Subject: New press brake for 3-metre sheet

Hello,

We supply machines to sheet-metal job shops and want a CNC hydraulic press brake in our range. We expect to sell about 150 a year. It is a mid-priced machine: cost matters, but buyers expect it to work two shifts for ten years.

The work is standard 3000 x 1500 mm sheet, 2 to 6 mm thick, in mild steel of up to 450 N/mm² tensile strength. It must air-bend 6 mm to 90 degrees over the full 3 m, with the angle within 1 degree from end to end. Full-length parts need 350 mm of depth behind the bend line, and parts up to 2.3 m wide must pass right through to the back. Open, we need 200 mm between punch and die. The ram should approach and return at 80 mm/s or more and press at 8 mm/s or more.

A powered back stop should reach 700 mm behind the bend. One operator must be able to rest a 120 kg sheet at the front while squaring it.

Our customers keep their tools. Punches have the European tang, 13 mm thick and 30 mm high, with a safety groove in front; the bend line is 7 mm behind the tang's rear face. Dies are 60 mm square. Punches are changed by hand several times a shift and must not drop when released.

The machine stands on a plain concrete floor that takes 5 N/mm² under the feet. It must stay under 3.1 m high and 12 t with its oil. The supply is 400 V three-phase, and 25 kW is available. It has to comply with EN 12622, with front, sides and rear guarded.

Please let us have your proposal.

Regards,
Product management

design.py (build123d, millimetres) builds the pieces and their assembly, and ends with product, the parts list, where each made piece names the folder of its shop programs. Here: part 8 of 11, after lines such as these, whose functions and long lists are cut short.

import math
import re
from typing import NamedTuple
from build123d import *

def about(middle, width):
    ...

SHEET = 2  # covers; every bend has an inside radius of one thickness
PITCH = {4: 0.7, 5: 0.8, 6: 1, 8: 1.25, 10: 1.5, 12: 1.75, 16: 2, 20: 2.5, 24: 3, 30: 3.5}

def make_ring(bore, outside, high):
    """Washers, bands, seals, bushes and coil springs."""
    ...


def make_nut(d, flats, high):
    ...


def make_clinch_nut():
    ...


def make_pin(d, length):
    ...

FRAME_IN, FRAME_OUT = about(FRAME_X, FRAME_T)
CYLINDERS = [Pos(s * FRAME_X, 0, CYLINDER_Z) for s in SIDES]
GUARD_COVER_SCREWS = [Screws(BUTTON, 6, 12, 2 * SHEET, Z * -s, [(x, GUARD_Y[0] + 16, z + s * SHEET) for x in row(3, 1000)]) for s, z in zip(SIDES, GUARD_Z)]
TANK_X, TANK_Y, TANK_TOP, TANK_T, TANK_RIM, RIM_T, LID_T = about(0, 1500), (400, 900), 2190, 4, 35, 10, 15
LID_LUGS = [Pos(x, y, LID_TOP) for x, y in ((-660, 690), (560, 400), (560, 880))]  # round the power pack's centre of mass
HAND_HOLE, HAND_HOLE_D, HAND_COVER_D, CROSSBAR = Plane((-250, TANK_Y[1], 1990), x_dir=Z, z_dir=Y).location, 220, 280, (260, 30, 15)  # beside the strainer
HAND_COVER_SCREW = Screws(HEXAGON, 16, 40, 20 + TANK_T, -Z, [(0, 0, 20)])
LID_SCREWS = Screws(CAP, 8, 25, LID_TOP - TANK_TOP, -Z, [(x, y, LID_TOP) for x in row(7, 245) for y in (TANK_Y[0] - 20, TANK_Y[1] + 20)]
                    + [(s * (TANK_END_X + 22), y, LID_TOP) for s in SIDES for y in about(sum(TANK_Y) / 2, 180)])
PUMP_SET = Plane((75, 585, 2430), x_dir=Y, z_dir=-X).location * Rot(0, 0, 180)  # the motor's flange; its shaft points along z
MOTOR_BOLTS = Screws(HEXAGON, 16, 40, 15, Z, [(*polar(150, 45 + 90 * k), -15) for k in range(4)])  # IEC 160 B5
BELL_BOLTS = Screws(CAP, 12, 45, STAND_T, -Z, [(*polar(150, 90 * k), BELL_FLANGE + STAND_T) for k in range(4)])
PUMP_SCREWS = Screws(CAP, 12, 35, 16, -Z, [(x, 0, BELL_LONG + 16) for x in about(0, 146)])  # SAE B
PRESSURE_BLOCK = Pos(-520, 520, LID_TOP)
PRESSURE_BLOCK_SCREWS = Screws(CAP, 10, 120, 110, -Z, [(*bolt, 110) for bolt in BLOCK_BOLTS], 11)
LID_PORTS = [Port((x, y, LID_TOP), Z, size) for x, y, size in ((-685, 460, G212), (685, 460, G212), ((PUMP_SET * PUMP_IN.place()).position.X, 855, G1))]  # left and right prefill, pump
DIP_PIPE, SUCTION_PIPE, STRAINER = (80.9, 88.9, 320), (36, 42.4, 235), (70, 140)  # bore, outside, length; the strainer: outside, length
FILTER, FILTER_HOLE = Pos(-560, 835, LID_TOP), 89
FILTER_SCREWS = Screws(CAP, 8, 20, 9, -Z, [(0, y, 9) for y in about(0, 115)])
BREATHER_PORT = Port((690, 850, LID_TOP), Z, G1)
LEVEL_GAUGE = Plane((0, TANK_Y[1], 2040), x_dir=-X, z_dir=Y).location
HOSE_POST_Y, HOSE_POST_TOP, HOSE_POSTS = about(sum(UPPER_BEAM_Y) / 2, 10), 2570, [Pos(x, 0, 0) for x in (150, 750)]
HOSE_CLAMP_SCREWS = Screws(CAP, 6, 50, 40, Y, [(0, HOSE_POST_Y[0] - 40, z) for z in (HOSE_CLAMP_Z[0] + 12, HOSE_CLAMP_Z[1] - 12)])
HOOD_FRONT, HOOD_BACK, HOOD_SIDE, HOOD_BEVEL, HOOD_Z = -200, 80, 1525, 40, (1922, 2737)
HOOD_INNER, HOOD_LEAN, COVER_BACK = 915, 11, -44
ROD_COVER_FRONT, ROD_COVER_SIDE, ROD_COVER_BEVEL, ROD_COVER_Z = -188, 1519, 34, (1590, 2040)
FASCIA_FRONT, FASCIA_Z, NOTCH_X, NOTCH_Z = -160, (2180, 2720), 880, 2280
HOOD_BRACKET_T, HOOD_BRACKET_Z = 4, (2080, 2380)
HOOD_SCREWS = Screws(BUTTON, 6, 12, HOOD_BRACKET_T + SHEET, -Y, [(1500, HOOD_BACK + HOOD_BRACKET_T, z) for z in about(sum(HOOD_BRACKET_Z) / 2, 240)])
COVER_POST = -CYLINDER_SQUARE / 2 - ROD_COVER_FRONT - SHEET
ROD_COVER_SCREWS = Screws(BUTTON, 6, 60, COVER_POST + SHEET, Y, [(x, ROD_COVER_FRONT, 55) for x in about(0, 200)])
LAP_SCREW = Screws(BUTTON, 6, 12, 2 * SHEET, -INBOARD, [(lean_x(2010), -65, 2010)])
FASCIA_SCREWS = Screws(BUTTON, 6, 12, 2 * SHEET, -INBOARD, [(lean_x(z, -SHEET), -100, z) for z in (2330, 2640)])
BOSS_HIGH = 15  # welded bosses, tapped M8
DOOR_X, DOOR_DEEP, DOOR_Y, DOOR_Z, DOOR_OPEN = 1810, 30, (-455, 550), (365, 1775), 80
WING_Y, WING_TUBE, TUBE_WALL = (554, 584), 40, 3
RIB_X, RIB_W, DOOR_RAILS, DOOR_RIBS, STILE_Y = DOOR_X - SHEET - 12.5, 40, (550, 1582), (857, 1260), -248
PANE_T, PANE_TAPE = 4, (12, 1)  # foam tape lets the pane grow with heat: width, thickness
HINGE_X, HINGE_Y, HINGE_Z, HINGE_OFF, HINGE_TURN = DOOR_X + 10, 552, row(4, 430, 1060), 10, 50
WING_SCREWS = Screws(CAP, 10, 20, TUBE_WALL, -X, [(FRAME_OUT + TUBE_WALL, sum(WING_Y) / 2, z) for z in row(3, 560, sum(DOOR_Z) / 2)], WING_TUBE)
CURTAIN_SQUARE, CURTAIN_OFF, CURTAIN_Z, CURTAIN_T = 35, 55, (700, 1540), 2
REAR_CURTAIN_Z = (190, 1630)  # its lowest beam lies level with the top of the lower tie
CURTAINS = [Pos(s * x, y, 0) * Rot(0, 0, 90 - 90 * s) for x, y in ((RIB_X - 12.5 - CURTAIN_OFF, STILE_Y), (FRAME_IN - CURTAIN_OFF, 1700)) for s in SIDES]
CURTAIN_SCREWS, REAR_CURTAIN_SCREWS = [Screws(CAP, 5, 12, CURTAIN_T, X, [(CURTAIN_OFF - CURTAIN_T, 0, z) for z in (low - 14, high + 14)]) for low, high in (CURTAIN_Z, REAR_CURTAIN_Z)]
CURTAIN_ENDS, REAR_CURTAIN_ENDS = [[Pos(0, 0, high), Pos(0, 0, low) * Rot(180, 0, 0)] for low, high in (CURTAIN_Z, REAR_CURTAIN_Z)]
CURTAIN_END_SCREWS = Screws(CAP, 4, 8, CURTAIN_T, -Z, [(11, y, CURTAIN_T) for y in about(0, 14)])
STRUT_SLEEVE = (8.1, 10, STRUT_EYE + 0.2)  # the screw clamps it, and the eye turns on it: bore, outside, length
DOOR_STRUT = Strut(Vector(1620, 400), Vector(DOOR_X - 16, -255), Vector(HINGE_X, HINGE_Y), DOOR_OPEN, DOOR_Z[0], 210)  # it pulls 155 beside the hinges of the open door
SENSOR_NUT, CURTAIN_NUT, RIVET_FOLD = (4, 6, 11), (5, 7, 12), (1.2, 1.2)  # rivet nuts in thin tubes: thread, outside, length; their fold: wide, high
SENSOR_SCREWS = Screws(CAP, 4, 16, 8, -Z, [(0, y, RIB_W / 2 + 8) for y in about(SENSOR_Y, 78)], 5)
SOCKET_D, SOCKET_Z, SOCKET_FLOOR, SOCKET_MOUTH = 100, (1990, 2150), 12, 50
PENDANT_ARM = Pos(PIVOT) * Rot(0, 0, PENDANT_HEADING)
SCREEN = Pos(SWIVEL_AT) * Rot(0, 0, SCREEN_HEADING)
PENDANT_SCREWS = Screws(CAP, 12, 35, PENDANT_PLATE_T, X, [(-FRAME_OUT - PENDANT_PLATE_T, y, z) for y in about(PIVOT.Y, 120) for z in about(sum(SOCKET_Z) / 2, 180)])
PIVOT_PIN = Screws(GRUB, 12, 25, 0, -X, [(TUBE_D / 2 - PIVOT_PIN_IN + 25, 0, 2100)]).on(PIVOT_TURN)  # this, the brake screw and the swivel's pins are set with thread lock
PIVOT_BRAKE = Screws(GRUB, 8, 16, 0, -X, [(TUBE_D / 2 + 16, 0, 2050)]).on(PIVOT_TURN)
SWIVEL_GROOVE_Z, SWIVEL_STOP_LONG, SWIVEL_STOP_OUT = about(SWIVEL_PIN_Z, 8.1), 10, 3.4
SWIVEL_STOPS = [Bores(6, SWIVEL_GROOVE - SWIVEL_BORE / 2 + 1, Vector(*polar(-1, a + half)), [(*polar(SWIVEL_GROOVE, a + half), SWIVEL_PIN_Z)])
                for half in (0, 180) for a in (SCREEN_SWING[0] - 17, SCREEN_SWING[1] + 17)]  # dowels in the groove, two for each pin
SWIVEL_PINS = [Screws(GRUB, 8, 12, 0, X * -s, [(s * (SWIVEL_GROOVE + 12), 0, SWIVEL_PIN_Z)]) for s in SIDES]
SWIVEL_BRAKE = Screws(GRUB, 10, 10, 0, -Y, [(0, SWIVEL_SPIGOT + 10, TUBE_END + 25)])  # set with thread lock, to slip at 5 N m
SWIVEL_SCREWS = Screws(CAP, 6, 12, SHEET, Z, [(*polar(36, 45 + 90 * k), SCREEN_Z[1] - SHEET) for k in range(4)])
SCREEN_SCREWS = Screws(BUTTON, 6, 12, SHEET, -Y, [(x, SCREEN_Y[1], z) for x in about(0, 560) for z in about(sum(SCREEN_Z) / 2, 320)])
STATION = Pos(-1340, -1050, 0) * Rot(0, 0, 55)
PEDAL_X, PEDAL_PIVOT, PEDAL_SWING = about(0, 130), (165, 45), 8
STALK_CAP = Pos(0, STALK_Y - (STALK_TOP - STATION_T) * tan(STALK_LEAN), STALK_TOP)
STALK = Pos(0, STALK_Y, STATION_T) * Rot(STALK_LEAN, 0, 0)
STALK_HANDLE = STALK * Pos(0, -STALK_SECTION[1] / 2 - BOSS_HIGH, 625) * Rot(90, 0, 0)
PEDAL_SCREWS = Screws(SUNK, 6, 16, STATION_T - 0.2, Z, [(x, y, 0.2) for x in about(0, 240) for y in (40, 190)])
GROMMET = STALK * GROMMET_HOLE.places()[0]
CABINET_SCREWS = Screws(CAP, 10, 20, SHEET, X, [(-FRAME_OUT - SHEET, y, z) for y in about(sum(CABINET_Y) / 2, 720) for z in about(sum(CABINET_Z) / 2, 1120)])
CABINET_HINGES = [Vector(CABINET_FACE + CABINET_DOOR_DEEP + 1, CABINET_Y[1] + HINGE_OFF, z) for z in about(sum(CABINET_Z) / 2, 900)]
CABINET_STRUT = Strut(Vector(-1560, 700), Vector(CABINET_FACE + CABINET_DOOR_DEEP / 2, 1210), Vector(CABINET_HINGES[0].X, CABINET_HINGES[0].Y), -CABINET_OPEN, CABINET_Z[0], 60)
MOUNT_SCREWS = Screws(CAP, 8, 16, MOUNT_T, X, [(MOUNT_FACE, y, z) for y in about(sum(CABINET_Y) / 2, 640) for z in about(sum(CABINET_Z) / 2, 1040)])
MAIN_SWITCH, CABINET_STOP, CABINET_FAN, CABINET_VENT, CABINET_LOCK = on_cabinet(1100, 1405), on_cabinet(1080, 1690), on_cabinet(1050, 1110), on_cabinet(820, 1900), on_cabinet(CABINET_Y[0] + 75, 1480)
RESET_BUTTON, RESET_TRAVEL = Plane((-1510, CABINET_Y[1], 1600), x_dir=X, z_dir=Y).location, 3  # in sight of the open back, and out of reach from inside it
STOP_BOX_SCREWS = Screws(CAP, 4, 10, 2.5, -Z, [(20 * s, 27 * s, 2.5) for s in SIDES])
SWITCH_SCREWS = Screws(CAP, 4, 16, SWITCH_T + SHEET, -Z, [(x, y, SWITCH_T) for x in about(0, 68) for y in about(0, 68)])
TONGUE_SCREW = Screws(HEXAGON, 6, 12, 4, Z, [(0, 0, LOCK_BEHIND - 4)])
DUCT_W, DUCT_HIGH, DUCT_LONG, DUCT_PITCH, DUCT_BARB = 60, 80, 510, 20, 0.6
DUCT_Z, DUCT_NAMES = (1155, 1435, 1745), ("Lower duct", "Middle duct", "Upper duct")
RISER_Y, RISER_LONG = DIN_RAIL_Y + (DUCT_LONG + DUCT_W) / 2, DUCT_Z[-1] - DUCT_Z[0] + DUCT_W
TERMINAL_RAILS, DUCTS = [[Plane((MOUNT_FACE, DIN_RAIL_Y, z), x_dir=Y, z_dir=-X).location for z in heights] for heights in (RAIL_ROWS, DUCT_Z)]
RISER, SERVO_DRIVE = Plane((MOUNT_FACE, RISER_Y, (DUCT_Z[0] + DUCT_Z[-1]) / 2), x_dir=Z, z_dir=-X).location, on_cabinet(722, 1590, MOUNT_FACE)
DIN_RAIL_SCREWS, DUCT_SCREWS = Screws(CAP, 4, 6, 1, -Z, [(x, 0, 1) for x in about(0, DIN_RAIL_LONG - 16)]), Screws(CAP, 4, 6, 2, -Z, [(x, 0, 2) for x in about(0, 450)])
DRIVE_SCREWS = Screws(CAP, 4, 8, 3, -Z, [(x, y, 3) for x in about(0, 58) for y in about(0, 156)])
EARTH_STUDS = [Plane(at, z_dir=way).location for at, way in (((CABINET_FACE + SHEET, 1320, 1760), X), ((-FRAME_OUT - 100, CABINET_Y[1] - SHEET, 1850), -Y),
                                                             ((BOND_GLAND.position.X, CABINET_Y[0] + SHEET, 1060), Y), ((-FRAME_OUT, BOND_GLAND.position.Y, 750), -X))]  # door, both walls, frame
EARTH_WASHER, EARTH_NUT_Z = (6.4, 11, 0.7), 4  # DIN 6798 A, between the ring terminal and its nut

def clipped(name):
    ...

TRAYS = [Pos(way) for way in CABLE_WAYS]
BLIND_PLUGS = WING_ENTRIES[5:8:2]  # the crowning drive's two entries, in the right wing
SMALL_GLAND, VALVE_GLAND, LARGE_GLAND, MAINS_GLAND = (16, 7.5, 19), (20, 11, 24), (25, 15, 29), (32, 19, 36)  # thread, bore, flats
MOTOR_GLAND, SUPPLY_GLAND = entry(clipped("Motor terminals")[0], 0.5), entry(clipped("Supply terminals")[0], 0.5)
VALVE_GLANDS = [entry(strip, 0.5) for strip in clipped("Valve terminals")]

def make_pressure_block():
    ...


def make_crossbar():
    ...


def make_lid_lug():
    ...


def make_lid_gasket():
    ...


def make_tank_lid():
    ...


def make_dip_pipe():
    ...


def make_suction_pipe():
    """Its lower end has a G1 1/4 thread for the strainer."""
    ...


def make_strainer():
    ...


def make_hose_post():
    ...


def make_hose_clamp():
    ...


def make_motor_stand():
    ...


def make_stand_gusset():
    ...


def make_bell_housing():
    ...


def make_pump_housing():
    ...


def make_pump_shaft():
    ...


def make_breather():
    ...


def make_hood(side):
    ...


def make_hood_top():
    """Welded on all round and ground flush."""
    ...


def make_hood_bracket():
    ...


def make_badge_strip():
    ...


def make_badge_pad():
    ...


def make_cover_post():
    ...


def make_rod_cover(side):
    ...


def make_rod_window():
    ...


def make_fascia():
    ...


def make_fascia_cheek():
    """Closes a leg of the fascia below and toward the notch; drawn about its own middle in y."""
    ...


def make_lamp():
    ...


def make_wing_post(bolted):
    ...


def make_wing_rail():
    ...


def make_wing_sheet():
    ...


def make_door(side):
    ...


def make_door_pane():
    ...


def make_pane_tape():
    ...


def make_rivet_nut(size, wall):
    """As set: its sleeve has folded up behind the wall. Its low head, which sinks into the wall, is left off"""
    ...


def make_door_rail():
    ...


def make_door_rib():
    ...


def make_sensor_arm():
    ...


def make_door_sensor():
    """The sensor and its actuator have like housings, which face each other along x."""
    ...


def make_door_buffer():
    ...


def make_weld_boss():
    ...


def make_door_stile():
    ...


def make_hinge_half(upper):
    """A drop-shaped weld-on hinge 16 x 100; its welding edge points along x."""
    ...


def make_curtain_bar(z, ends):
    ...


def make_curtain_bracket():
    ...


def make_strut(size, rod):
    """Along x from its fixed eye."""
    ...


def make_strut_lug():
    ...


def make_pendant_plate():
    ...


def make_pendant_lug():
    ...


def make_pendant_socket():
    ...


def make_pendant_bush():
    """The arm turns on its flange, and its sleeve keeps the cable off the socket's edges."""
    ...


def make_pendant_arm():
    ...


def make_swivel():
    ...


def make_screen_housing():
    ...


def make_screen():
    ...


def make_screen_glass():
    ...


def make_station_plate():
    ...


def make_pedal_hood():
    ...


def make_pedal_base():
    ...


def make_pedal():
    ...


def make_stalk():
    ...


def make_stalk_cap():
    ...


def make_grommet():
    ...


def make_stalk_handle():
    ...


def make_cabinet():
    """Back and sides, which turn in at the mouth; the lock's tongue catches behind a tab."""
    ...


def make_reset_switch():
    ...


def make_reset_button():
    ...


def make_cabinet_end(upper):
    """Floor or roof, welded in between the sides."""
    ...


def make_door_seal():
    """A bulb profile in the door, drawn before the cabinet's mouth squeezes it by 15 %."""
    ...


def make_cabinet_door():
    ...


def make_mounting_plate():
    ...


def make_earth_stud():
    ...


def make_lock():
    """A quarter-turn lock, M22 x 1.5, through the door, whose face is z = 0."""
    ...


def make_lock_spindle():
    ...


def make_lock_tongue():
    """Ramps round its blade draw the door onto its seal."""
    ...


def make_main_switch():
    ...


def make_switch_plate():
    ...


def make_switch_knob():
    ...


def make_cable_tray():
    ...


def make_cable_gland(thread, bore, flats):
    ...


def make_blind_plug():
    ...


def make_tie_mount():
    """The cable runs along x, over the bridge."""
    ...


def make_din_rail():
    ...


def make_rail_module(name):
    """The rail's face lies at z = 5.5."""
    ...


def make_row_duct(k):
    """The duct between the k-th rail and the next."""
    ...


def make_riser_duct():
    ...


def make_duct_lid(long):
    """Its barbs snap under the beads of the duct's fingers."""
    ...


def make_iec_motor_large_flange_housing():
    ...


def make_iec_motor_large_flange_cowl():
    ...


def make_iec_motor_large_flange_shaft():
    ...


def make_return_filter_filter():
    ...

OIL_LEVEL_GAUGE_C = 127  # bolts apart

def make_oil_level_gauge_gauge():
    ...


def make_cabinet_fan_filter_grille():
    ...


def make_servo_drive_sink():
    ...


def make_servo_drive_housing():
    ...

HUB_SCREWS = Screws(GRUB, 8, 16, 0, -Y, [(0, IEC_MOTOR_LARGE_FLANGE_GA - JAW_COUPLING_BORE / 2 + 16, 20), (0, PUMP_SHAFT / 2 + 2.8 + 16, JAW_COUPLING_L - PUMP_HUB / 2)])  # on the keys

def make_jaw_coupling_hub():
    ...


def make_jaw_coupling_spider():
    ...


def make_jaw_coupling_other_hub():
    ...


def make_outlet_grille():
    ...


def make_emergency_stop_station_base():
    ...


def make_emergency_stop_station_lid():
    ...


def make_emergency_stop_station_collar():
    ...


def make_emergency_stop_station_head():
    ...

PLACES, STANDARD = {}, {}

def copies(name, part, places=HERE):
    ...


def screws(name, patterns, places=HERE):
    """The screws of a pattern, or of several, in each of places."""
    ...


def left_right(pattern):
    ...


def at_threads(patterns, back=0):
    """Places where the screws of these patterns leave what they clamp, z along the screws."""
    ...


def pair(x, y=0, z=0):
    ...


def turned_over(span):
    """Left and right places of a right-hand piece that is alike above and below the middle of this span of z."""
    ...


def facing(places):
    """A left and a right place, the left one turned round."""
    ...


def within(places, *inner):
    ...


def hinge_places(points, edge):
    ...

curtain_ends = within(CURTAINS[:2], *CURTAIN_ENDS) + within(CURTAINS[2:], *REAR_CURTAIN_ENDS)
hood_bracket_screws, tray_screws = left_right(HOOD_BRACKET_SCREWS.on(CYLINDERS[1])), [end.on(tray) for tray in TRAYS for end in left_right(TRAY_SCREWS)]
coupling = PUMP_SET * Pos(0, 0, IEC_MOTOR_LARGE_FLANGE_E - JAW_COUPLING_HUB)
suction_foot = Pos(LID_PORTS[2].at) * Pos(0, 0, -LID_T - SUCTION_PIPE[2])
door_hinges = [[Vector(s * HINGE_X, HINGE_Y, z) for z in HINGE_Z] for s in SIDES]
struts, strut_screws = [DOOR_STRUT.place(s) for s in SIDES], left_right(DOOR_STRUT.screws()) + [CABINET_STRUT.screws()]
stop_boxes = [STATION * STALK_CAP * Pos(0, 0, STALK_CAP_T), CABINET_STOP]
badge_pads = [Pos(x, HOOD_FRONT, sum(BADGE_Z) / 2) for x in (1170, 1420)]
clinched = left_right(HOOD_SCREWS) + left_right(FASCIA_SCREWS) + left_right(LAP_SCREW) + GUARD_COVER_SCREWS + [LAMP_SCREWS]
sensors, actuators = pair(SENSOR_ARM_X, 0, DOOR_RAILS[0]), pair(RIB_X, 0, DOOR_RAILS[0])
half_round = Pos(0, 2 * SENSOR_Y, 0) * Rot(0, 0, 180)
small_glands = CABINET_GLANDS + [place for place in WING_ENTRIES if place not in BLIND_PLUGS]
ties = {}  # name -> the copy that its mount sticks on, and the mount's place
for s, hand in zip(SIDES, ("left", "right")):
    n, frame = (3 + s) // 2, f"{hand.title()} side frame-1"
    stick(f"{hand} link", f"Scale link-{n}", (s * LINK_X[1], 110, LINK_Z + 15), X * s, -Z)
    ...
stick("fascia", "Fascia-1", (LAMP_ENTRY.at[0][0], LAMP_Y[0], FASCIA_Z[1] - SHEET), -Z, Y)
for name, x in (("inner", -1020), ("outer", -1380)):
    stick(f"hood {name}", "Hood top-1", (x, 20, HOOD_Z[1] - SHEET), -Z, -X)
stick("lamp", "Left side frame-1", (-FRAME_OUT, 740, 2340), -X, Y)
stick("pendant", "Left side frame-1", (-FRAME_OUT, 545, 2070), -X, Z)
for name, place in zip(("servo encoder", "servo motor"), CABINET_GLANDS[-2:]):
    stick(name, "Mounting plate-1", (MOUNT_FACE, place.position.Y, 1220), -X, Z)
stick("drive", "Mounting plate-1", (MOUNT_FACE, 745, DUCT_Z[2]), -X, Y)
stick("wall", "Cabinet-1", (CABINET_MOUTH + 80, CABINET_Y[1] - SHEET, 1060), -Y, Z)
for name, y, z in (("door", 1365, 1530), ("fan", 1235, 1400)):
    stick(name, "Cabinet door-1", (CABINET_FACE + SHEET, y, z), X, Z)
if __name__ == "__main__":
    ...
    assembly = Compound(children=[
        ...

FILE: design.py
        *copies("Crossbar", make_crossbar(), [HAND_HOLE]),  # Crossbar
        *screws("Tank cover screw", HAND_COVER_SCREW, [HAND_HOLE]),  # Tank cover screw
        *copies("Lid gasket", make_lid_gasket()),  # Lid gasket
        *copies("Tank lid", make_tank_lid()),  # Tank lid
        *copies("Lid lug", make_lid_lug(), LID_LUGS),  # Lid lug
        *copies("Dip pipe", make_dip_pipe(), [Pos(port.at) * Pos(0, 0, -LID_T - DIP_PIPE[2]) for port in LID_PORTS[:2]]),  # Dip pipe
        *copies("Suction pipe", make_suction_pipe(), [suction_foot]),  # Suction pipe
        *copies("Strainer", make_strainer(), [suction_foot]),  # Strainer
        *screws("Lid screw", LID_SCREWS),  # Lid screw
        *copies("Motor stand", make_motor_stand(), [PUMP_SET]),  # Motor stand
        *copies("Stand gusset", make_stand_gusset(), within([PUMP_SET], *pair(170))),  # Stand gusset
        *copies("Bell housing", make_bell_housing(), [PUMP_SET]),  # Bell housing
        *copies("Pump motor", make_iec_motor_large_flange_housing(), [PUMP_SET * Rot(0, 0, 90)]),  # Pump motor
        *copies("Pump motor cowl", make_iec_motor_large_flange_cowl(), [PUMP_SET]),  # Pump motor cowl
        *copies("Pump motor shaft", make_iec_motor_large_flange_shaft(), [PUMP_SET]),  # Pump motor shaft
        *screws("Motor bolt", MOTOR_BOLTS, [PUMP_SET]),  # Motor bolt
        *screws("Bell bolt", BELL_BOLTS, [PUMP_SET]),  # Bell bolt
        *copies("Motor hub", make_jaw_coupling_hub(), [coupling]),  # Motor hub
        *copies("Coupling spider", make_jaw_coupling_spider(), [coupling]),  # Coupling spider
        *copies("Pump hub", make_jaw_coupling_other_hub(), [coupling]),  # Pump hub
        *screws("Hub screw", HUB_SCREWS, [coupling]),  # Hub screw
        *copies("Pump", make_pump_housing(), [PUMP_SET]),  # Pump
        *copies("Pump shaft", make_pump_shaft(), [PUMP_SET]),  # Pump shaft
        *screws("Pump screw", PUMP_SCREWS, [PUMP_SET]),  # Pump screw
        *copies("Pressure block", make_pressure_block(), [PRESSURE_BLOCK]),  # Pressure block
        *screws("Pressure block screw", PRESSURE_BLOCK_SCREWS, [PRESSURE_BLOCK]),  # Pressure block screw
        *copies("Return filter", make_return_filter_filter(), [FILTER]),  # Return filter
        *screws("Filter screw", FILTER_SCREWS, [FILTER]),  # Filter screw
        *copies("Breather", make_breather(), [BREATHER_PORT.place()]),  # Breather
        *copies("Level gauge", make_oil_level_gauge_gauge(), [LEVEL_GAUGE]),  # Level gauge
        *copies("Level gauge nut", make_nut(10, 16, 5), [LEVEL_GAUGE * Pos(0, y, -TANK_T - 5) for y in about(0, OIL_LEVEL_GAUGE_C)]),  # Level gauge nut
        *copies("Hose post", make_hose_post(), HOSE_POSTS),  # Hose post
        *copies("Hose clamp", make_hose_clamp(), HOSE_POSTS),  # Hose clamp
        *screws("Hose clamp screw", HOSE_CLAMP_SCREWS, HOSE_POSTS),  # Hose clamp screw

        *copies("Left hood", make_hood(-1)),  # Left hood
        *copies("Right hood", make_hood(1)),  # Right hood
        *copies("Hood top", make_hood_top(), turned_over((HOOD_Z[1] - SHEET, HOOD_Z[1]))),  # Hood top
        *copies("Hood bracket", make_hood_bracket(), turned_over(HOOD_BRACKET_Z)),  # Hood bracket
        *screws("Cover screw", left_right(HOOD_SCREWS) + left_right(FASCIA_SCREWS) + GUARD_COVER_SCREWS),  # Cover screw
        *copies("Badge strip", make_badge_strip()),  # Badge strip
        *copies("Badge pad", make_badge_pad(), badge_pads),  # Badge pad
        *copies("Left rod cover", make_rod_cover(-1)),  # Left rod cover
        *copies("Right rod cover", make_rod_cover(1)),  # Right rod cover
        *copies("Rod window", make_rod_window(), pair(1310, ROD_COVER_FRONT + SHEET, 1756)),  # Rod window
        *copies("Cover post", make_cover_post(), within(CYLINDERS, *at_threads([ROD_COVER_SCREWS], COVER_POST))),  # Cover post
        *screws("Rod cover screw", ROD_COVER_SCREWS, CYLINDERS),  # Rod cover screw
        *screws("Lap screw", left_right(LAP_SCREW)),  # Lap screw
        *copies("Fascia", make_fascia()),  # Fascia
        *copies("Fascia cheek", make_fascia_cheek(), facing(pair(0, (FASCIA_FRONT + SHEET + COVER_BACK) / 2))),  # Fascia cheek
        *copies("Clinch nut", make_clinch_nut(), at_threads(clinched)),  # Clinch nut
        *copies("Strip lamp", make_lamp()),  # Strip lamp

        *copies("Wing post", make_wing_post(True), [Pos(-FRAME_OUT - WING_TUBE / 2, 0, sum(DOOR_Z)) * Rot(0, 180, 0), Pos(FRAME_OUT + WING_TUBE / 2, 0, 0)]),  # Wing post
        *copies("Hinge post", make_wing_post(False), pair(DOOR_X - WING_TUBE / 2)),  # Hinge post
        *copies("Wing rail", make_wing_rail(), within(pair((DOOR_X + FRAME_OUT) / 2), Pos(0, 0, DOOR_Z[0] + WING_TUBE / 2), Pos(0, 0, DOOR_Z[1] - WING_TUBE / 2))),  # Wing rail

        *copies("Wing sheet", make_wing_sheet(), facing(pair((DOOR_X + FRAME_OUT) / 2, WING_Y[1] + SHEET / 2))),  # Wing sheet
        *screws("Frame screw", [*left_right(WING_SCREWS), CABINET_SCREWS]),  # Frame screw
        *copies("Door buffer", make_door_buffer(), pair(DOOR_X - DOOR_DEEP + 8, 0, sum(DOOR_Z) / 2)),  # Door buffer
        *copies("Left door", make_door(-1)),  # Left door
        *copies("Right door", make_door(1)),  # Right door
        *copies("Door rail", make_door_rail(), within(pair(RIB_X), *[Pos(0, 0, z) for z in DOOR_RAILS])),  # Door rail
        *copies("Door rib", make_door_rib(), within(pair(RIB_X), *[Pos(0, 0, z) for z in DOOR_RIBS])),  # Door rib
        *copies("Door stile", make_door_stile(), facing(pair(RIB_X, STILE_Y))),  # Door stile
        *copies("Pane tape", make_pane_tape(), pair(DOOR_X - SHEET - PANE_TAPE[1] / 2)),  # Pane tape
        *copies("Door pane", make_door_pane(), pair(DOOR_X - SHEET - PANE_TAPE[1] - PANE_T / 2)),  # Door pane
        *copies("Hinge pin half", make_hinge_half(False), hinge_places(door_hinges[0], HINGE_TURN) + hinge_places(door_hinges[1], 180 - HINGE_TURN) + hinge_places(CABINET_HINGES, HINGE_TURN - 90)),  # Hinge pin half
        *copies("Hinge socket half", make_hinge_half(True), hinge_places(door_hinges[0], -HINGE_TURN) + hinge_places(door_hinges[1], 180 + HINGE_TURN) + hinge_places(CABINET_HINGES, -HINGE_TURN - 90)),  # Hinge socket half
        *copies("Weld boss", make_weld_boss(), at_threads(strut_screws[:2])[1::2] + at_threads([strut_screws[2], MOUNT_SCREWS]) + [STATION * STALK_HANDLE * Pos(0, 0, -BOSS_HIGH)]),  # Weld boss
        *copies("Strut lug", make_strut_lug(), pair(DOOR_STRUT.fixed.X)),  # Strut lug
        *copies("Strut tube", make_strut(DOOR_STRUT, False), struts),  # Strut tube
        *copies("Strut rod", make_strut(DOOR_STRUT, True), struts),  # Strut rod
        *copies("Strut sleeve", make_ring(*STRUT_SLEEVE), at_threads(strut_screws, STRUT_SLEEVE[2])),  # Strut sleeve
        *screws("Strut screw", strut_screws),  # Strut screw
        *copies("Sensor arm", make_sensor_arm(), sensors),  # Sensor arm
        *copies("Door sensor", make_door_sensor(), [sensors[0] * half_round, sensors[1]]),  # Door sensor
        *copies("Door actuator", make_door_sensor(), [actuators[0], actuators[1] * half_round]),  # Door actuator
        *copies("Sensor nut", make_rivet_nut(SENSOR_NUT, SHEET), at_threads([SENSOR_SCREWS.on(place) for place in sensors + actuators])),  # Sensor nut
        *screws("Sensor screw", SENSOR_SCREWS, sensors + actuators),  # Sensor screw
        *copies("Light curtain", make_curtain_bar(CURTAIN_Z, CURTAIN_ENDS), CURTAINS[:2]),  # Light curtain
        *copies("Rear curtain", make_curtain_bar(REAR_CURTAIN_Z, REAR_CURTAIN_ENDS), CURTAINS[2:]),  # Rear curtain
        *copies("Curtain bracket", make_curtain_bracket(), curtain_ends),  # Curtain bracket
        *screws("Curtain end screw", CURTAIN_END_SCREWS, curtain_ends),  # Curtain end screw
        *copies("Curtain nut", make_rivet_nut(CURTAIN_NUT, TUBE_WALL), at_threads([CURTAIN_SCREWS.on(place) for place in CURTAINS[:2]])),  # Curtain nut
        *screws("Curtain screw", [pattern.on(place) for pattern, place in zip([CURTAIN_SCREWS] * 2 + [REAR_CURTAIN_SCREWS] * 2, CURTAINS)]),  # Curtain screw

        *copies("Pendant plate", make_pendant_plate()),  # Pendant plate
        *copies("Pendant lug", make_pendant_lug(), [Pos(0, 0, z) for z in about(sum(SOCKET_Z) / 2, 120)]),  # Pendant lug
        *copies("Pendant socket", make_pendant_socket(), [PENDANT_ARM]),  # Pendant socket
        *screws("Pendant screw", PENDANT_SCREWS),  # Pendant screw
        *copies("Pendant bush", make_pendant_bush(), [PENDANT_ARM]),  # Pendant bush
        *copies("Pendant arm", make_pendant_arm(), [PENDANT_ARM]),  # Pendant arm
        *screws("Pivot pin", PIVOT_PIN, [PENDANT_ARM]),  # Pivot pin
        *screws("Pivot brake screw", PIVOT_BRAKE, [PENDANT_ARM]),  # Pivot brake screw
        *copies("Swivel", make_swivel(), [SCREEN]),  # Swivel
        *screws("Swivel pin", SWIVEL_PINS, [SCREEN]),  # Swivel pin
        *screws("Swivel brake screw", SWIVEL_BRAKE, [SCREEN]),  # Swivel brake screw
        *copies("Swivel stop", make_pin(6, SWIVEL_STOP_LONG), within([SCREEN], *[hole.places(SWIVEL_STOP_LONG - SWIVEL_STOP_OUT)[0] for hole in SWIVEL_STOPS])),  # Swivel stop
        *copies("Screen housing", make_screen_housing(), [SCREEN]),  # Screen housing
        *screws("Swivel screw", SWIVEL_SCREWS, [SCREEN]),  # Swivel screw
        *copies("Touch screen", make_screen(), [SCREEN]),  # Touch screen
        *copies("Screen glass", make_screen_glass(), [SCREEN]),  # Screen glass
        *screws("Screen screw", SCREEN_SCREWS, [SCREEN]),  # Screen screw

        *copies("Station plate", make_station_plate(), [STATION]),  # Station plate
        *copies("Stalk", make_stalk(), [STATION * STALK]),  # Stalk
        *copies("Stalk cap", make_stalk_cap(), [STATION * STALK_CAP]),  # Stalk cap
        *copies("Stalk handle", make_stalk_handle(), [STATION * STALK_HANDLE]),  # Stalk handle
        *copies("Grommet", make_grommet(), [STATION * GROMMET]),  # Grommet
        *copies("Pedal base", make_pedal_base(), [STATION]),  # Pedal base
        *copies("Pedal hood", make_pedal_hood(), [STATION]),  # Pedal hood
        *copies("Pedal", make_pedal(), [STATION * Pos(x, 0, 0) for x in PEDAL_X]),  # Pedal
        *screws("Pedal screw", PEDAL_SCREWS, [STATION]),  # Pedal screw
        *copies("Stop box", make_emergency_stop_station_base(), stop_boxes),  # Stop box
        *copies("Stop box lid", make_emergency_stop_station_lid(), stop_boxes),  # Stop box lid
        *copies("Stop collar", make_emergency_stop_station_collar(), stop_boxes),  # Stop collar
        *copies("Emergency stop", make_emergency_stop_station_head(), stop_boxes),  # Emergency stop
        *screws("Stop box screw", STOP_BOX_SCREWS, stop_boxes),  # Stop box screw
        *copies("Stop box nut", make_nut(4, 7, 3.2), at_threads([STOP_BOX_SCREWS.on(CABINET_STOP)], -SHEET)),  # Stop box nut

        *copies("Cabinet", make_cabinet()),  # Cabinet
        *copies("Cabinet floor", make_cabinet_end(False)),  # Cabinet floor
        *copies("Cabinet roof", make_cabinet_end(True)),  # Cabinet roof
        *copies("Mounting plate", make_mounting_plate()),  # Mounting plate
        *screws("Mounting screw", [MOUNT_SCREWS, *hood_bracket_screws, *tray_screws]),  # Mounting screw
        *copies("Earth stud", make_earth_stud(), EARTH_STUDS),  # Earth stud
        *copies("Earth washer", make_ring(*EARTH_WASHER), within(EARTH_STUDS, Pos(0, 0, EARTH_NUT_Z - EARTH_WASHER[2]))),  # Earth washer
        *copies("Earth nut", make_nut(6, 10, 5.2), within(EARTH_STUDS, Pos(0, 0, EARTH_NUT_Z))),  # Earth nut
        *copies("Door seal", make_door_seal()),  # Door seal
        *copies("Cabinet door", make_cabinet_door()),  # Cabinet door
        *copies("Stay tube", make_strut(CABINET_STRUT, False), [CABINET_STRUT.place()]),  # Stay tube
        *copies("Stay rod", make_strut(CABINET_STRUT, True), [CABINET_STRUT.place()]),  # Stay rod
        *copies("Cabinet lock", make_lock(), [CABINET_LOCK]),  # Cabinet lock
        *copies("Lock nut", make_nut(22, 27, 5), [CABINET_LOCK * Pos(0, 0, -SHEET - 5)]),  # Lock nut
        *copies("Lock spindle", make_lock_spindle(), [CABINET_LOCK]),  # Lock spindle
        *copies("Lock tongue", make_lock_tongue(), [CABINET_LOCK]),  # Lock tongue
        *screws("Tongue screw", TONGUE_SCREW, [CABINET_LOCK]),  # Tongue screw
        *copies("Main switch", make_main_switch(), [MAIN_SWITCH]),  # Main switch
        *copies("Switch plate", make_switch_plate(), [MAIN_SWITCH]),  # Switch plate
        *screws("Switch screw", SWITCH_SCREWS, [MAIN_SWITCH]),  # Switch screw
        *copies("Switch knob", make_switch_knob(), [MAIN_SWITCH]),  # Switch knob
        *copies("Reset switch", make_reset_switch(), [RESET_BUTTON]),  # Reset switch
        *copies("Reset button", make_reset_button(), [RESET_BUTTON]),  # Reset button
        *copies("Reset nut", make_nut(22, 27, 5), [RESET_BUTTON * Pos(0, 0, -SHEET - 5)]),  # Reset nut
        *copies("Filter fan", make_cabinet_fan_filter_grille(), [CABINET_FAN]),  # Filter fan
        *copies("Outlet filter", make_outlet_grille(), [CABINET_VENT]),  # Outlet filter

        *copies("Cable tray", make_cable_tray(), TRAYS),  # Cable tray
        *copies("Cable gland", make_cable_gland(*SMALL_GLAND), small_glands),  # Cable gland
        *copies("Blind plug", make_blind_plug(), BLIND_PLUGS),  # Blind plug
        *copies("Gland nut", make_nut(SMALL_GLAND[0], 22, 5), within(small_glands + BLIND_PLUGS, Pos(0, 0, -SHEET - 5))),  # Gland nut
        *copies("Valve gland", make_cable_gland(*VALVE_GLAND), VALVE_GLANDS),  # Valve gland
        *copies("Valve gland nut", make_nut(VALVE_GLAND[0], 27, 5), within(VALVE_GLANDS, Pos(0, 0, -SHEET - 5))),  # Valve gland nut
        *copies("Motor gland", make_cable_gland(*LARGE_GLAND), [MOTOR_GLAND]),  # Motor gland
        *copies("Motor gland nut", make_nut(LARGE_GLAND[0], 32, 5), [MOTOR_GLAND * Pos(0, 0, -SHEET - 5)]),  # Motor gland nut
        *copies("Mains gland", make_cable_gland(*MAINS_GLAND), [SUPPLY_GLAND]),  # Mains gland
        *copies("Mains gland nut", make_nut(MAINS_GLAND[0], 41, 5), [SUPPLY_GLAND * Pos(0, 0, -SHEET - 5)]),  # Mains gland nut
        *copies("Tie mount", make_tie_mount(), [place for _, place in ties.values()]),  # Tie mount
        *copies("Terminal rail", make_din_rail(), TERMINAL_RAILS),  # Terminal rail
        *screws("Panel screw", [DIN_RAIL_SCREWS.on(rail) for rail in TERMINAL_RAILS] + [DUCT_SCREWS.on(duct) for duct in (*DUCTS, RISER)]),  # Panel screw
        *copies("Lower duct", make_row_duct(0), DUCTS[:1]),  # Lower duct
        *copies("Middle duct", make_row_duct(1), DUCTS[1:2]),  # Middle duct
        *copies("Upper duct", make_row_duct(2), DUCTS[2:]),  # Upper duct
        *copies("Duct lid", make_duct_lid(DUCT_LONG), DUCTS),  # Duct lid
        *copies("Riser duct", make_riser_duct(), [RISER]),  # Riser duct
        *copies("Riser lid", make_duct_lid(RISER_LONG), [RISER]),  # Riser lid
        *copies("Servo drive sink", make_servo_drive_sink(), [SERVO_DRIVE]),  # Servo drive sink
        *copies("Servo drive", make_servo_drive_housing(), [SERVO_DRIVE]),  # Servo drive
        *screws("Drive screw with thread lock", DRIVE_SCREWS, [SERVO_DRIVE]),  # Drive screw with thread lock
        *copies("End clip", make_rail_module("End clip"), clipped("End clip")),  # End clip
        *copies("Terminal strip", make_rail_module("Terminal strip"), clipped("Terminal strip")),  # Terminal strip
        *copies("Valve terminals", make_rail_module("Valve terminals"), clipped("Valve terminals")),  # Valve terminals
        *copies("Supply terminals", make_rail_module("Supply terminals"), clipped("Supply terminals")),  # Supply terminals
        *copies("Motor terminals", make_rail_module("Motor terminals"), clipped("Motor terminals")),  # Motor terminals
        *copies("Pump breaker", make_rail_module("Pump breaker"), clipped("Pump breaker")),  # Pump breaker
        *copies("Pump contactor", make_rail_module("Pump contactor"), clipped("Pump contactor")),  # Pump contactor
        *copies("Soft starter", make_rail_module("Soft starter"), clipped("Soft starter")),  # Soft starter
        *copies("Crowning breaker", make_rail_module("Crowning breaker"), clipped("Crowning breaker")),  # Crowning breaker
        *copies("Crowning contactor", make_rail_module("Crowning contactor"), clipped("Crowning contactor")),  # Crowning contactor
        *copies("Drive breaker", make_rail_module("Drive breaker"), clipped("Drive breaker")),  # Drive breaker
        *copies("Supply breaker", make_rail_module("Supply breaker"), clipped("Supply breaker")),  # Supply breaker
        *copies("Power supply", make_rail_module("Power supply"), clipped("Power supply")),  # Power supply
        *copies("Circuit protector", make_rail_module("Circuit protector"), clipped("Circuit protector")),  # Circuit protector
        *copies("Safety controller", make_rail_module("Safety controller"), clipped("Safety controller")),  # Safety controller
        *copies("Axis controller", make_rail_module("Axis controller"), clipped("Axis controller")),  # Axis controller
        *copies("Valve amplifier", make_rail_module("Valve amplifier"), clipped("Valve amplifier")),  # Valve amplifier
    ])

    # ------------------------------------------------------------ pieces

    ORANGE, GREY, BLACK, BLACKENED, STEEL = "#f07400 paint", "#d6d8db paint", "#161616 paint", "blackened steel", "ground steel"
    S355, S235, DC01, C45, CRMO = "structural steel S355", "mild steel S235", "steel DC01", "steel C45", "alloy steel 42CrMo4"
    pieces = {}

    def made(material, finish, names):
        for name in names.split(", "):
            pieces[name] = {"folder": name.lower().replace(" ", "_"), "material": material, "finish": finish}

    def bought(unit, material, parts):
        """parts: piece -> (finish, grams)"""
        for name, (finish, grams) in parts.items():
            pieces[name] = {"bought": unit, "material": material, "finish": finish, "grams": grams}

    def thread(name, male, d, pitch, start, end):
        pieces[name].setdefault("threads", []).append({"male": male, "d": d, "pitch": pitch, "from": tuple(start), "to": tuple(end)})

    def threads_for(name, s, deep=None):
        for start, end in zip(s.past(s.grip), s.past(s.grip + deep if deep else s.length + 2 * PITCH[s.d])):
            thread(name, False, s.d, PITCH[s.d], start, end)

    made(S355, GREY, "Bed, Left side frame, Right side frame, Upper beam, Shelf, Tie, Foot, Left cylinder seat, Right cylinder seat, Scale lug")
    made(S355, ORANGE, "Ram")
    made(S355, "#8f8c83 steel", "Rail bar, Track bar")
    made(S355, GREY, "Guide block, Scale frame, Left gauge plate, Right gauge plate, Gauge rib, Motor stand, Stand gusset")
    made(S235, GREY, "Scale link, Gauge block, Servo bracket, Tank, Tank end, Baffle, Tank rim, Drain boss, Tank lid, Lid lug, Dip pipe, Suction pipe, Hose post, Hood bracket, Wing post, Hinge post, Wing rail, Door rail, Door rib, Door stile, Weld boss, "
                     "Pendant plate, Pendant lug, Pendant socket, Station plate, Stalk, Stalk cap, Strut lug, Sensor arm, Idler bar")
    made(S355, ORANGE, "Pendant arm, Swivel")
    made(S235, BLACK, "Arm carriage, Arm foot, Arm head, Arm slider, Arm web, Arm saddle, Left gauge carriage, Right gauge carriage")
    made(S235, BLACKENED, "Table sleeve, Crowning end, Post washer, Rail stop, Floor pad")
    made(S235, "#8f959b paint", "Thrust plate, Thrust housing")
    made(S235, "zinc steel", "Cover post")
    made(DC01, ORANGE, "Left hood, Right hood, Hood top, Cover strip")
    made(DC01, GREY, "Ram cover, Left rod cover, Right rod cover, Fascia, Fascia cheek, Wing sheet, Cable tray, Curtain bracket, Left door, Right door, Cabinet, Cabinet door, "
                     "Cabinet floor, Cabinet roof, Belt guard, Guard cover, Servo guard")
    made(DC01, BLACK, "Badge strip")
    made(DC01, "#303234 paint", "Screen housing")
    made("galvanised steel DX51D", "zinc steel", "Mounting plate")
    made(C45, BLACK, "Cylinder body")
    made(C45, "chrome", "Piston")
    made(CRMO, BLACKENED, "Gauge post, Gland")
    made(C45, STEEL, "Way, Crowning screw")
    made(C45, "#85827a steel", "Crowning base, Table")
    made(C45, BLACKENED, "Clamp body, Clamp wedge, Clamp plate, Clamp jaw, Lift screw, Valve block, Pressure block, Nut housing, Finger holder, Table claw, Scale steady, Crank spindle, Post slide")
    made(CRMO, "#77746c steel", "Punch, Die")
    made(CRMO, STEEL, "Rod seat, Ball washer, Crowning wedge, Gauge finger")
    made(CRMO, "zinc steel", "Jaw bolt")
    made(S235, "zinc steel", "Pump pipe")
    made("hardened shaft steel", STEEL, "Arm post")
    made("ductile iron GJS-600", BLACKENED, "Post housing, Crank bar")
    made("bronze CuSn12", "bronze", "Guide pad, Keeper pad, Flank pad, Crowning nut, Lift nut, Height nut")
    made("rubber NBR", "black rubber", "Lid gasket, Way wiper")
    made("acetal (POM)", "black plastic", "Arm pad, Pendant bush")
    made("aluminium 6061-T6", BLACK, "Arm bar")
    made("aluminium 6063-T6", ORANGE, "Gauge beam")
    made("stainless steel 304", "stainless steel", "Arm rule, Height rule")
    made("PC", "#1e1a1a plastic", "Rod window, Door pane")
    made("foam", "black foam", "Badge pad")
    made("rubber EPDM", "black rubber", "Door buffer")

    pieces.update({name: {"bought": size} for name, size in STANDARD.items()})
    for name in ("Ram cover screw", "Ram end screw", "Table screw", "Lap screw", "Stop screw", "Swivel pin", "Die screw", "Front rail screw"):
        pieces[name]["finish"] = BLACKENED
    for name in ("Clamp screw", "Wedge screw", "Claw screw"):
        pieces[name]["finish"] = "zinc steel"
    pieces.update({"Clinch nut": {"bought": "CLINCH M6"}, "Rod nut": {"bought": "ISO4032 M24"}, "Block seal": {"bought": "ORING 10x1.5"}, "Stop box nut": {"bought": "ISO4032 M4"}, "Finger pin": {"bought": "ISO2338 8x70"},
                   "Rod lock nut": {"bought": "ISO4035 M24"}, "Levelling nut": {"bought": "ISO4032 M24"}, "Level gauge nut": {"bought": "ISO4035 M10"},
                   "Swivel stop": {"bought": f"ISO2338 6x{SWIVEL_STOP_LONG}"}, "Idler nut": {"bought": "ISO4032 M10"}, "Earth nut": {"bought": "ISO4032 M6"}, "Flank nut": {"bought": "ISO4035 M24"}})
    bought("stud bolt M24 x 260, 10.9", "steel", {"Rod stud": (BLACKENED, 860)})
    bought("spherical washer and seat DIN 6319 for M24", "steel", {"Rod washer": (BLACKENED, 110)})
    bought("slotted lock nut KM12, M60 x 2", "steel", {"Keeper nut": (BLACKENED, 175)})
    bought("grease nipple M10x1, DIN 71412 A, straight", "steel", {"Grease nipple": ("zinc steel", 6)})
    bought("grease nipple M6, DIN 71412 A, straight", "steel", {"Small nipple": ("zinc steel", 3)})
    bought("wrapped composite bush 20 x 23 x 20", "steel", {"Post bush": ("bronze", 15)})
    bought("wrapped composite bush 12 x 14 x 10", "steel", {"Lift bush": ("bronze", 3)})
    bought("thrust ball bearing 51101", "bearing steel", {"Lift bearing": (STEEL, 22)})
    bought("tank clean-out cover 280 with crossbar and sealing washer, for a 220 hole", "steel", {"Tank cover": (GREY, 1950), "Crossbar": ("steel", 900)})
    bought("flat gasket 220 x 280 x 2", "rubber NBR", {"Cover gasket": ("black rubber", 60)})
    bought("suction strainer G1 1/4, 125 micron, 90 L/min", "steel", {"Strainer": ("zinc steel", 300)})
    bought("split hose clamp for three hoses, 21, 21 and 13", "PP", {"Hose clamp": ("green plastic", 130)})
    bought("piston seal 200 x 185 x 8, 400 bar", "rubber PU", {"Piston seal": ("blue rubber", 45)})
    bought("piston guide tape 15 x 1.5, cut for bore 200", "PTFE", {"Piston band": ("brown plastic", 31)})
    bought("hydraulic rod seal 190 x 210 x 16, 400 bar", "rubber PU", {"Rod seal": ("blue rubber", 100)})
    bought("rod guide tape 25 x 1.5, cut for rod 190", "PTFE", {"Rod band": ("brown plastic", 50)})
    bought("rod wiper 190 x 202 x 8", "rubber PU", {"Rod wiper": ("blue rubber", 35)})
    bought("O-ring 214 x 3.5, 90 Shore", "rubber NBR", {"Gland seal": ("black rubber", 8)})
    bought("back-up ring 214.4 x 220 x 1.4, ISO 3601-4, scarf-cut, 400 bar", "PTFE", {"Gland back-up ring": ("white plastic", 6)})
    bought("proportional valve NG6, 4/3, closed centre, with a switch that reports the spool centred, 24 V dc, 40 L/min, 350 bar", "cast iron", {"Proportional valve": ("dark grey paint", 2200)})
    bought("solenoid spool valve NG6, 4/3, 24 V dc 30 W, 350 bar", "cast iron", {"Pilot valve": ("dark grey paint", 1970)})
    bought("sandwich relief valve NG6, B to T, sealed at 100 bar", "steel", {"Rod side relief": ("zinc steel", 1300)})
    bought("sandwich relief valve NG6, P to T, sealed at 275 bar", "steel", {"Relief valve": ("zinc steel", 1300)})
    bought("sandwich holding valve NG6 in B: 2/2 poppet with position switch, 24 V dc 30 W, beside a check valve and a counterbalance valve set to 50 bar", "steel", {"Holding valve": ("zinc steel", 2050)})
    bought("sandwich safety valve NG6 in A and B: 4/2 shut-off spool with position switch, shut by its spring, 24 V dc 30 W, 350 bar", "steel", {"Safety valve": ("zinc steel", 1750)})
    bought("sandwich proportional relief valve NG6, 5 to 250 bar, 24 V dc 30 W", "steel", {"Pressure valve": ("zinc steel", 1600)})
    bought("prefill valve NG50, flanged, with its seal, G2 1/2, pilot operated, 400 L/min, 350 bar", "steel", {"Prefill valve": ("zinc steel", 11000)})
    bought("valve stack bolt M5 x 165, 12.9, from a bolt kit", "steel", {"Stack screw": (BLACKENED, 27)})
    bought("valve stack bolt M5 x 125, 12.9, from a bolt kit", "steel", {"Valve screw": (BLACKENED, 21)})
    bought("cone adaptor G1/4 with bonded seal, and hose fitting DN6 with swivel nut", "steel", {"Pilot stud": ("zinc steel", 90)})
    bought("cone adaptor G1/2 with bonded seal, and hose fitting DN12 with swivel nut", "steel", {"Pressure stud": ("zinc steel", 180)})
    bought("cone adaptor G1 with bonded seal, and hose fitting DN25 with swivel nut", "steel", {"Suction stud": ("zinc steel", 360)})
    bought("cone adaptor G2 1/2 with bonded seal, and hose fitting DN63 with swivel nut", "steel", {"Prefill stud": ("zinc steel", 1200)})
    bought("adjustable elbow adaptor G1/2 with O-ring, and hose fitting DN12 with swivel nut", "steel", {"Hose elbow": ("zinc steel", 280)})
    bought("adjustable elbow adaptor G1/4 with O-ring, and hose fitting DN6 with swivel nut", "steel", {"Gauge elbow": ("zinc steel", 120)})
    bought("cutting ring pipe fitting 18L, stud G1/2 with soft seal, 315 bar", "steel", {"Pipe fitting": ("zinc steel", 140)})
    bought("hexagon plug G1/4 with bonded seal", "steel", {"Screw plug": ("zinc steel", 32)})
    bought("bleed screw G1/4 with bonded seal", "steel", {"Bleed screw": ("zinc steel", 32)})
    bought("magnetic drain plug G1/2 with bonded seal", "steel", {"Drain plug": ("zinc steel", 76)})
    bought("pressure gauge 63, 400 bar, G1/4 at the back", "stainless steel", {"Pressure gauge": ("stainless steel", 240)})
    bought("linear scale for press brakes, measures 320, absolute, its head guided on ball bearings in the housing", "aluminium", {"Linear scale": ("aluminium", 183), "Scale head": ("dark grey paint", 81)})
    bought("coupling rod, 80 between two spring-loaded ball joints without play, studs M5", "steel", {"Scale rod": ("zinc steel", 32)})
    bought("compression spring 2 x 18, free length 25, 3.5 active coils, ends ground", "spring steel", {"Jaw spring": ("steel", 6.5)})
    bought("clamping lever M12 x 32, lever 95", "steel", {"Clamp lever": (BLACK, 180)})
    bought("clamping lever M8 x 45, lever 63, brass tip", "steel", {"Lock lever": ("zinc steel", 80)})
    bought("thrust ball bearing 51104", "bearing steel", {"Thrust bearing": (STEEL, 40)})
    bought("parallel key 6 x 6 x 40", C45, {"Crowning key": ("steel", 11)})
    bought("inductive limit switch M8 x 1, 40 long, flush, range 2, make and break outputs, 24 V dc, with lock nut and lead", "stainless steel", {"Crowning switch": ("stainless steel", 20)})
    bought("wide washer 6.4 x 24 x 2", "steel", {"Shaft washer": ("zinc steel", 6.6)})
    bought("shaft circlip DIN 471 20 x 1.2, groove 19 x 1.3", "spring steel", {"Circlip": ("blackened spring steel", 1.308)})
    bought("worm gear motor 040, ratio 30, 0.25 kW, 400 V, 46 rpm, with encoder", "aluminium", {
        "Crowning gearbox": ("#8f959b paint", 1656), "Crowning gear shaft": ("steel", 310), "Crowning motor": ("#9ba1a8 paint", 5820), "Crowning motor cowl": ("#7f8b96 paint", 180)})
    bought("profile rail and carriage 25, standard, 26.5 kN", "bearing steel", {
        "Front rail": (STEEL, 9950), "Gauge rail": (STEEL, 3470), "Finger rail": (STEEL, 7130), "Rail block": (STEEL, 510)})
    bought("spoked handwheel 100 with handle, bore 12", "aluminium", {"Handwheel": (BLACK, 170)})
    bought("ball screw and nut 25 x 10, thread 1050 long, 29 kN", "bearing steel", {"Ball screw": ("bright steel", 4000), "Ball nut": ("grey steel", 572)})
    bought("fixed screw support BK20, block 88 x 60, axis 34 high", C45, {"Fixed support": (BLACKENED, 1035), "Fixed support bearings": (STEEL, 123)})
    bought("free screw support BF20, block 88 x 60, axis 34 high", C45, {"Free support": (BLACKENED, 686), "Free support bearing": (STEEL, 70)})
    bought("lock nut M20 x 1", "steel", {"Screw lock nut": (BLACKENED, 45)})
    bought("AC servo motor 80 flange, 0.75 kW, 3000 rpm, absolute encoder", "aluminium and steel", {"Servo motor": (BLACK, 2088), "Servo shaft": ("steel", 312)})
    bought("timing pulley HTD 5M, 24 teeth, 15 mm belt, bore 19, keyway", "aluminium", {"Servo pulley": ("aluminium", 50)})
    bought("timing pulley HTD 5M, 36 teeth, 15 mm belt, bore 17, keyway", "aluminium", {"Screw pulley": ("aluminium", 135)})
    bought("parallel key 5 x 5 x 20", C45, {"Pulley key": ("steel", 3.7)})
    bought("timing belt HTD 5M, 15 wide, 500 long", "rubber", {"Drive belt": ("black rubber", 26)})
    bought("timing belt HTD 5M, 15 wide, 5175 long", "rubber", {"Cross belt": ("black rubber", 265)})
    bought("timing belt HTD 5M, 15 wide, 4970 long", "rubber", {"Height belt": ("black rubber", 255)})
    bought("timing pulley HTD 5M, 48 teeth, 15 mm belt, bore 50 H7", "steel", {"Height pulley": (BLACKENED, 460)})
    bought("timing pulley HTD 5M, 24 teeth, 15 mm belt, bore 12", "aluminium", {"Crank pulley": ("aluminium", 62)})
    bought("belt idler 40 x 20 on ball bearings, stud M10", "steel", {"Idler stud": (BLACKENED, 50), "Idler": (STEEL, 150)})
    bought("end buffer 20 x 30, polyurethane on a steel sleeve", "rubber PU", {"Gauge buffer": ("#d9b25a rubber", 18)})
    bought("coded door safety sensor with actuator, 12 mm, PL e, 24 V", "PBT-GF30", {"Door sensor": ("yellow plastic", 60)})
    bought("coded actuator for a door safety sensor", "PBT-GF30", {"Door actuator": ("yellow plastic", 40)})
    bought("bell housing IEC 160 B5 to SAE B, 177 long", "aluminium", {"Bell housing": ("aluminium", 6600)})
    bought("large IEC flange motor 160L B5, 15 kW, 1460 rpm, 400 V", "cast iron", {"Pump motor": ("grey paint", 121500), "Pump motor cowl": (BLACK, 2700), "Pump motor shaft": ("steel", 10800)})
    bought("jaw coupling 42, 95 x 106, bores 42 and 22.22, 265 N m", "steel", {"Motor hub": ("steel", 2500), "Coupling spider": ("red", 90), "Pump hub": ("steel", 1850)})
    bought("internal gear pump 25 cm3, SAE B, 315 bar", "cast iron", {"Pump": (BLACK, 15000), "Pump shaft": ("steel", 600)})
    bought("tank-top return filter 110 L/min, G1, 10 micron", "aluminium", {"Return filter": ("aluminium", 1200)})
    bought("filler breather G1, 10 micron", "PA6", {"Breather": ("black plastic", 150)})
    bought("oil level gauge 127 mm centres, M10", "aluminium", {"Level gauge": ("black", 140)})
    bought("LED strip lamp 1720 long, 24 V 30 W", "aluminium", {"Strip lamp": ("#fff3d8 plastic", 900)})
    bought("weld-on hinge 16 x 100, 90 kg a pair", S235, {"Hinge pin half": (GREY, 95), "Hinge socket half": (GREY, 62)})
    bought(f"telescopic friction strut 8 x 22, {DOOR_STRUT.shut():.0f} long, stroke {DOOR_STRUT.stroke():.0f}, slips at 150 N", "steel", {"Strut tube": (BLACK, 560), "Strut rod": ("chrome", 235)})
    bought(f"telescopic friction strut 8 x 22, {CABINET_STRUT.shut():.0f} long, stroke {CABINET_STRUT.stroke():.0f}, slips at 150 N", "steel", {"Stay tube": (BLACK, 410), "Stay rod": ("chrome", 200)})
    bought("rivet nut M4, 6 x 11, flush head", "steel", {"Sensor nut": ("zinc steel", 1.3)})
    bought("rivet nut M5, 7 x 12, flush head", "steel", {"Curtain nut": ("zinc steel", 1.8)})
    bought("spacer sleeve 8.1 x 10 x 8.2", "steel", {"Strut sleeve": ("zinc steel", 2)})
    bought("double-sided acrylic foam tape 12 x 1, off the roll", "foam", {"Pane tape": ("black foam", 20)})
    bought("light curtain bar, 14 mm resolution, 750 high, type 4, with blanking and an output that reports it, 24 V", "aluminium", {"Light curtain": ("#f4dc1e paint", 860)})
    bought("light curtain bar, 30 mm resolution, 1350 high, type 4, with blanking and an input that enables it, 24 V", "aluminium", {"Rear curtain": ("#f4dc1e paint", 1450)})
    bought("push button 22 mm, flush, spring return, 1 NO, 24 V", "PA6", {"Reset switch": ("black plastic", 22), "Reset button": ("blue plastic", 2), "Reset nut": ("black plastic", 1.5)})
    bought("panel computer with 30 inch touch screen, 24 V 90 W", "aluminium", {"Touch screen": ("#3c3d3f paint", 11000), "Screen glass": ("#151517 plastic", 1900)})
    bought("cylindrical handle 28 x 110, M8", "PA6", {"Stalk handle": ("black plastic", 90)})
    bought("double safety foot switch with hood and return springs, 24 V", "aluminium", {"Pedal base": (BLACK, 1900), "Pedal hood": ("#f2cf1c paint", 1300), "Pedal": ("black plastic", 200)})
    bought("emergency stop station 68 x 68, 40 mm head, 2 NC", "abs", {"Stop box": ("black plastic", 71), "Stop box lid": ("yellow plastic", 40)})
    bought("emergency stop station 68 x 68, 40 mm head, 2 NC", "pa6", {"Stop collar": ("black plastic", 14), "Emergency stop": ("red plastic", 14)})
    bought("quarter-turn cabinet lock with detent, M22, 7 mm square", "zinc", {"Cabinet lock": ("chrome", 50), "Lock nut": ("zinc steel", 9), "Lock spindle": ("zinc steel", 27), "Lock tongue": ("zinc steel", 46)})
    bought("main switch 63 A 400 V, 3-pole, lockable, door mounting", "PA6", {"Main switch": ("black plastic", 380), "Switch plate": ("yellow plastic", 40), "Switch knob": ("red plastic", 40)})
    bought("cabinet filter fan, cut-out 177, 105 m3/h, 230 V 19 W", "ABS V0", {"Filter fan": ("light grey plastic", 1300)})
    bought("cabinet filter fan, cut-out 177, outlet filter alone", "ABS V0", {"Outlet filter": ("light grey plastic", 333)})
    bought("cable gland M16 x 1.5 with lock nut, cable 5 to 7.5", "PA6", {"Cable gland": ("light grey plastic", 9), "Gland nut": ("light grey plastic", 1.3)})
    bought("blind plug M16 x 1.5", "PA6", {"Blind plug": ("light grey plastic", 3)})
    bought("cable gland M32 x 1.5 with lock nut, cable 14 to 19", "PA6", {"Mains gland": ("light grey plastic", 34), "Mains gland nut": ("light grey plastic", 4)})
    bought("open grommet, bore 8, for a 12 hole in a 3 wall", "rubber NBR", {"Grommet": ("black rubber", 0.8)})
    bought("self-adhesive tie mount 38 x 38", "PA6", {"Tie mount": ("white plastic", 4)})
    bought("earthing stud M6 x 16 with contact flange 24, to weld on, coppered", "steel", {"Earth stud": ("copper", 7)})
    bought("toothed lock washer DIN 6798 A 6.4", "steel", {"Earth washer": ("zinc steel", 0.4)})
    bought("door seal, EPDM bulb profile 14 x 24, self-adhesive", "rubber EPDM", {"Door seal": ("black rubber", 420)})
    bought("top-hat rail 35 x 7.5, 480 long", "steel", {"Terminal rail": ("zinc steel", 180)})
    bought("slotted wiring duct 60 x 80, 510 long", "PVC", dict.fromkeys(DUCT_NAMES, ("grey plastic", 230)))
    bought("slotted wiring duct 60 x 80, 650 long", "PVC", {"Riser duct": ("grey plastic", 280)})
    bought("wiring duct lid 60, 510 long", "PVC", {"Duct lid": ("grey plastic", 105)})
    bought("wiring duct lid 60, 650 long", "PVC", {"Riser lid": ("grey plastic", 135)})
    bought("servo drive 0.75 kW, 230 V, 5.5 A, 70 x 168 x 180", "aluminium", {"Servo drive sink": ("aluminium", 640)})
    bought("servo drive 0.75 kW, 230 V, 5.5 A, 70 x 168 x 180", "pc-abs v0", {"Servo drive": ("dark grey plastic", 960)})
    for name, unit, finish, grams in (
            ("Supply terminals", "rail terminal strip, 5 ways for wire up to 16 mm2, 57 A", "light grey", 80), ("Pump breaker", "three-pole breaker D50, 400 V", "white", 360),
            ("Pump contactor", "motor contactor 18.5 kW, 400 V, coil 24 V dc", "dark grey", 1000), ("Soft starter", "soft starter 15 kW, 400 V, 32 A, with overload protection", "dark grey", 600),
            ("Crowning breaker", "motor protection breaker 0.7 to 1 A, 400 V", "light grey", 330), ("Crowning contactor", "reversing contactor 4 kW, 400 V, interlocked, coil 24 V dc", "dark grey", 290),
            ("Drive breaker", "single-pole breaker C10, 230 V", "white", 120), ("Supply breaker", "single-pole breaker C6, 230 V", "white", 120),
            ("Power supply", "switched supply for rail, 230 V to 24 V dc, 20 A", "light grey", 1040), ("Circuit protector", "electronic fuse 24 V dc, four channels to 8 A", "light grey", 160),
            ("Safety controller", "safety controller 24 V, 24 in, 4 test out, 10 safe out of 2 A, PL e, CAN", "yellow", 620), ("Axis controller", "press brake axis controller 24 V, two scale inputs, CAN", "dark grey", 560),
            ("Valve amplifier", "valve amplifier 24 V, nine coils to 2.5 A, two enable inputs, CAN", "green", 450)):
        bought(unit, "PA6-GF30 V0", {name: (f"{finish} plastic", grams)})
    bought("rail terminal strip 6 x 2.5 mm2, 24 A", "PA6-GF30 V0", {"Terminal strip": ("light grey plastic", 45)})
    bought("rail terminal strip 14 x 2.5 mm2, 24 A", "PA6-GF30 V0", {"Valve terminals": ("light grey plastic", 105)})
    bought("rail terminal strip, 4 ways for wire up to 16 mm2, 57 A", "PA6-GF30 V0", {"Motor terminals": ("light grey plastic", 65)})
    bought("cable gland M20 x 1.5 with lock nut, cable 7 to 11", "PA6", {"Valve gland": ("light grey plastic", 13), "Valve gland nut": ("light grey plastic", 1.8)})
    bought("cable gland M25 x 1.5 with lock nut, cable 10 to 15", "PA6", {"Motor gland": ("light grey plastic", 19), "Motor gland nut": ("light grey plastic", 2.4)})
    bought("spring end clip for a 35 mm rail", "PA6", {"End clip": ("grey plastic", 9)})
    pieces["Pedal hood"]["inside"] = BLACK
    for name in ("Drive belt", "Cross belt", "Height belt", "Piston band", "Rod band", "Gland back-up ring", "Circlip"):
        pieces[name]["flexible"] = True
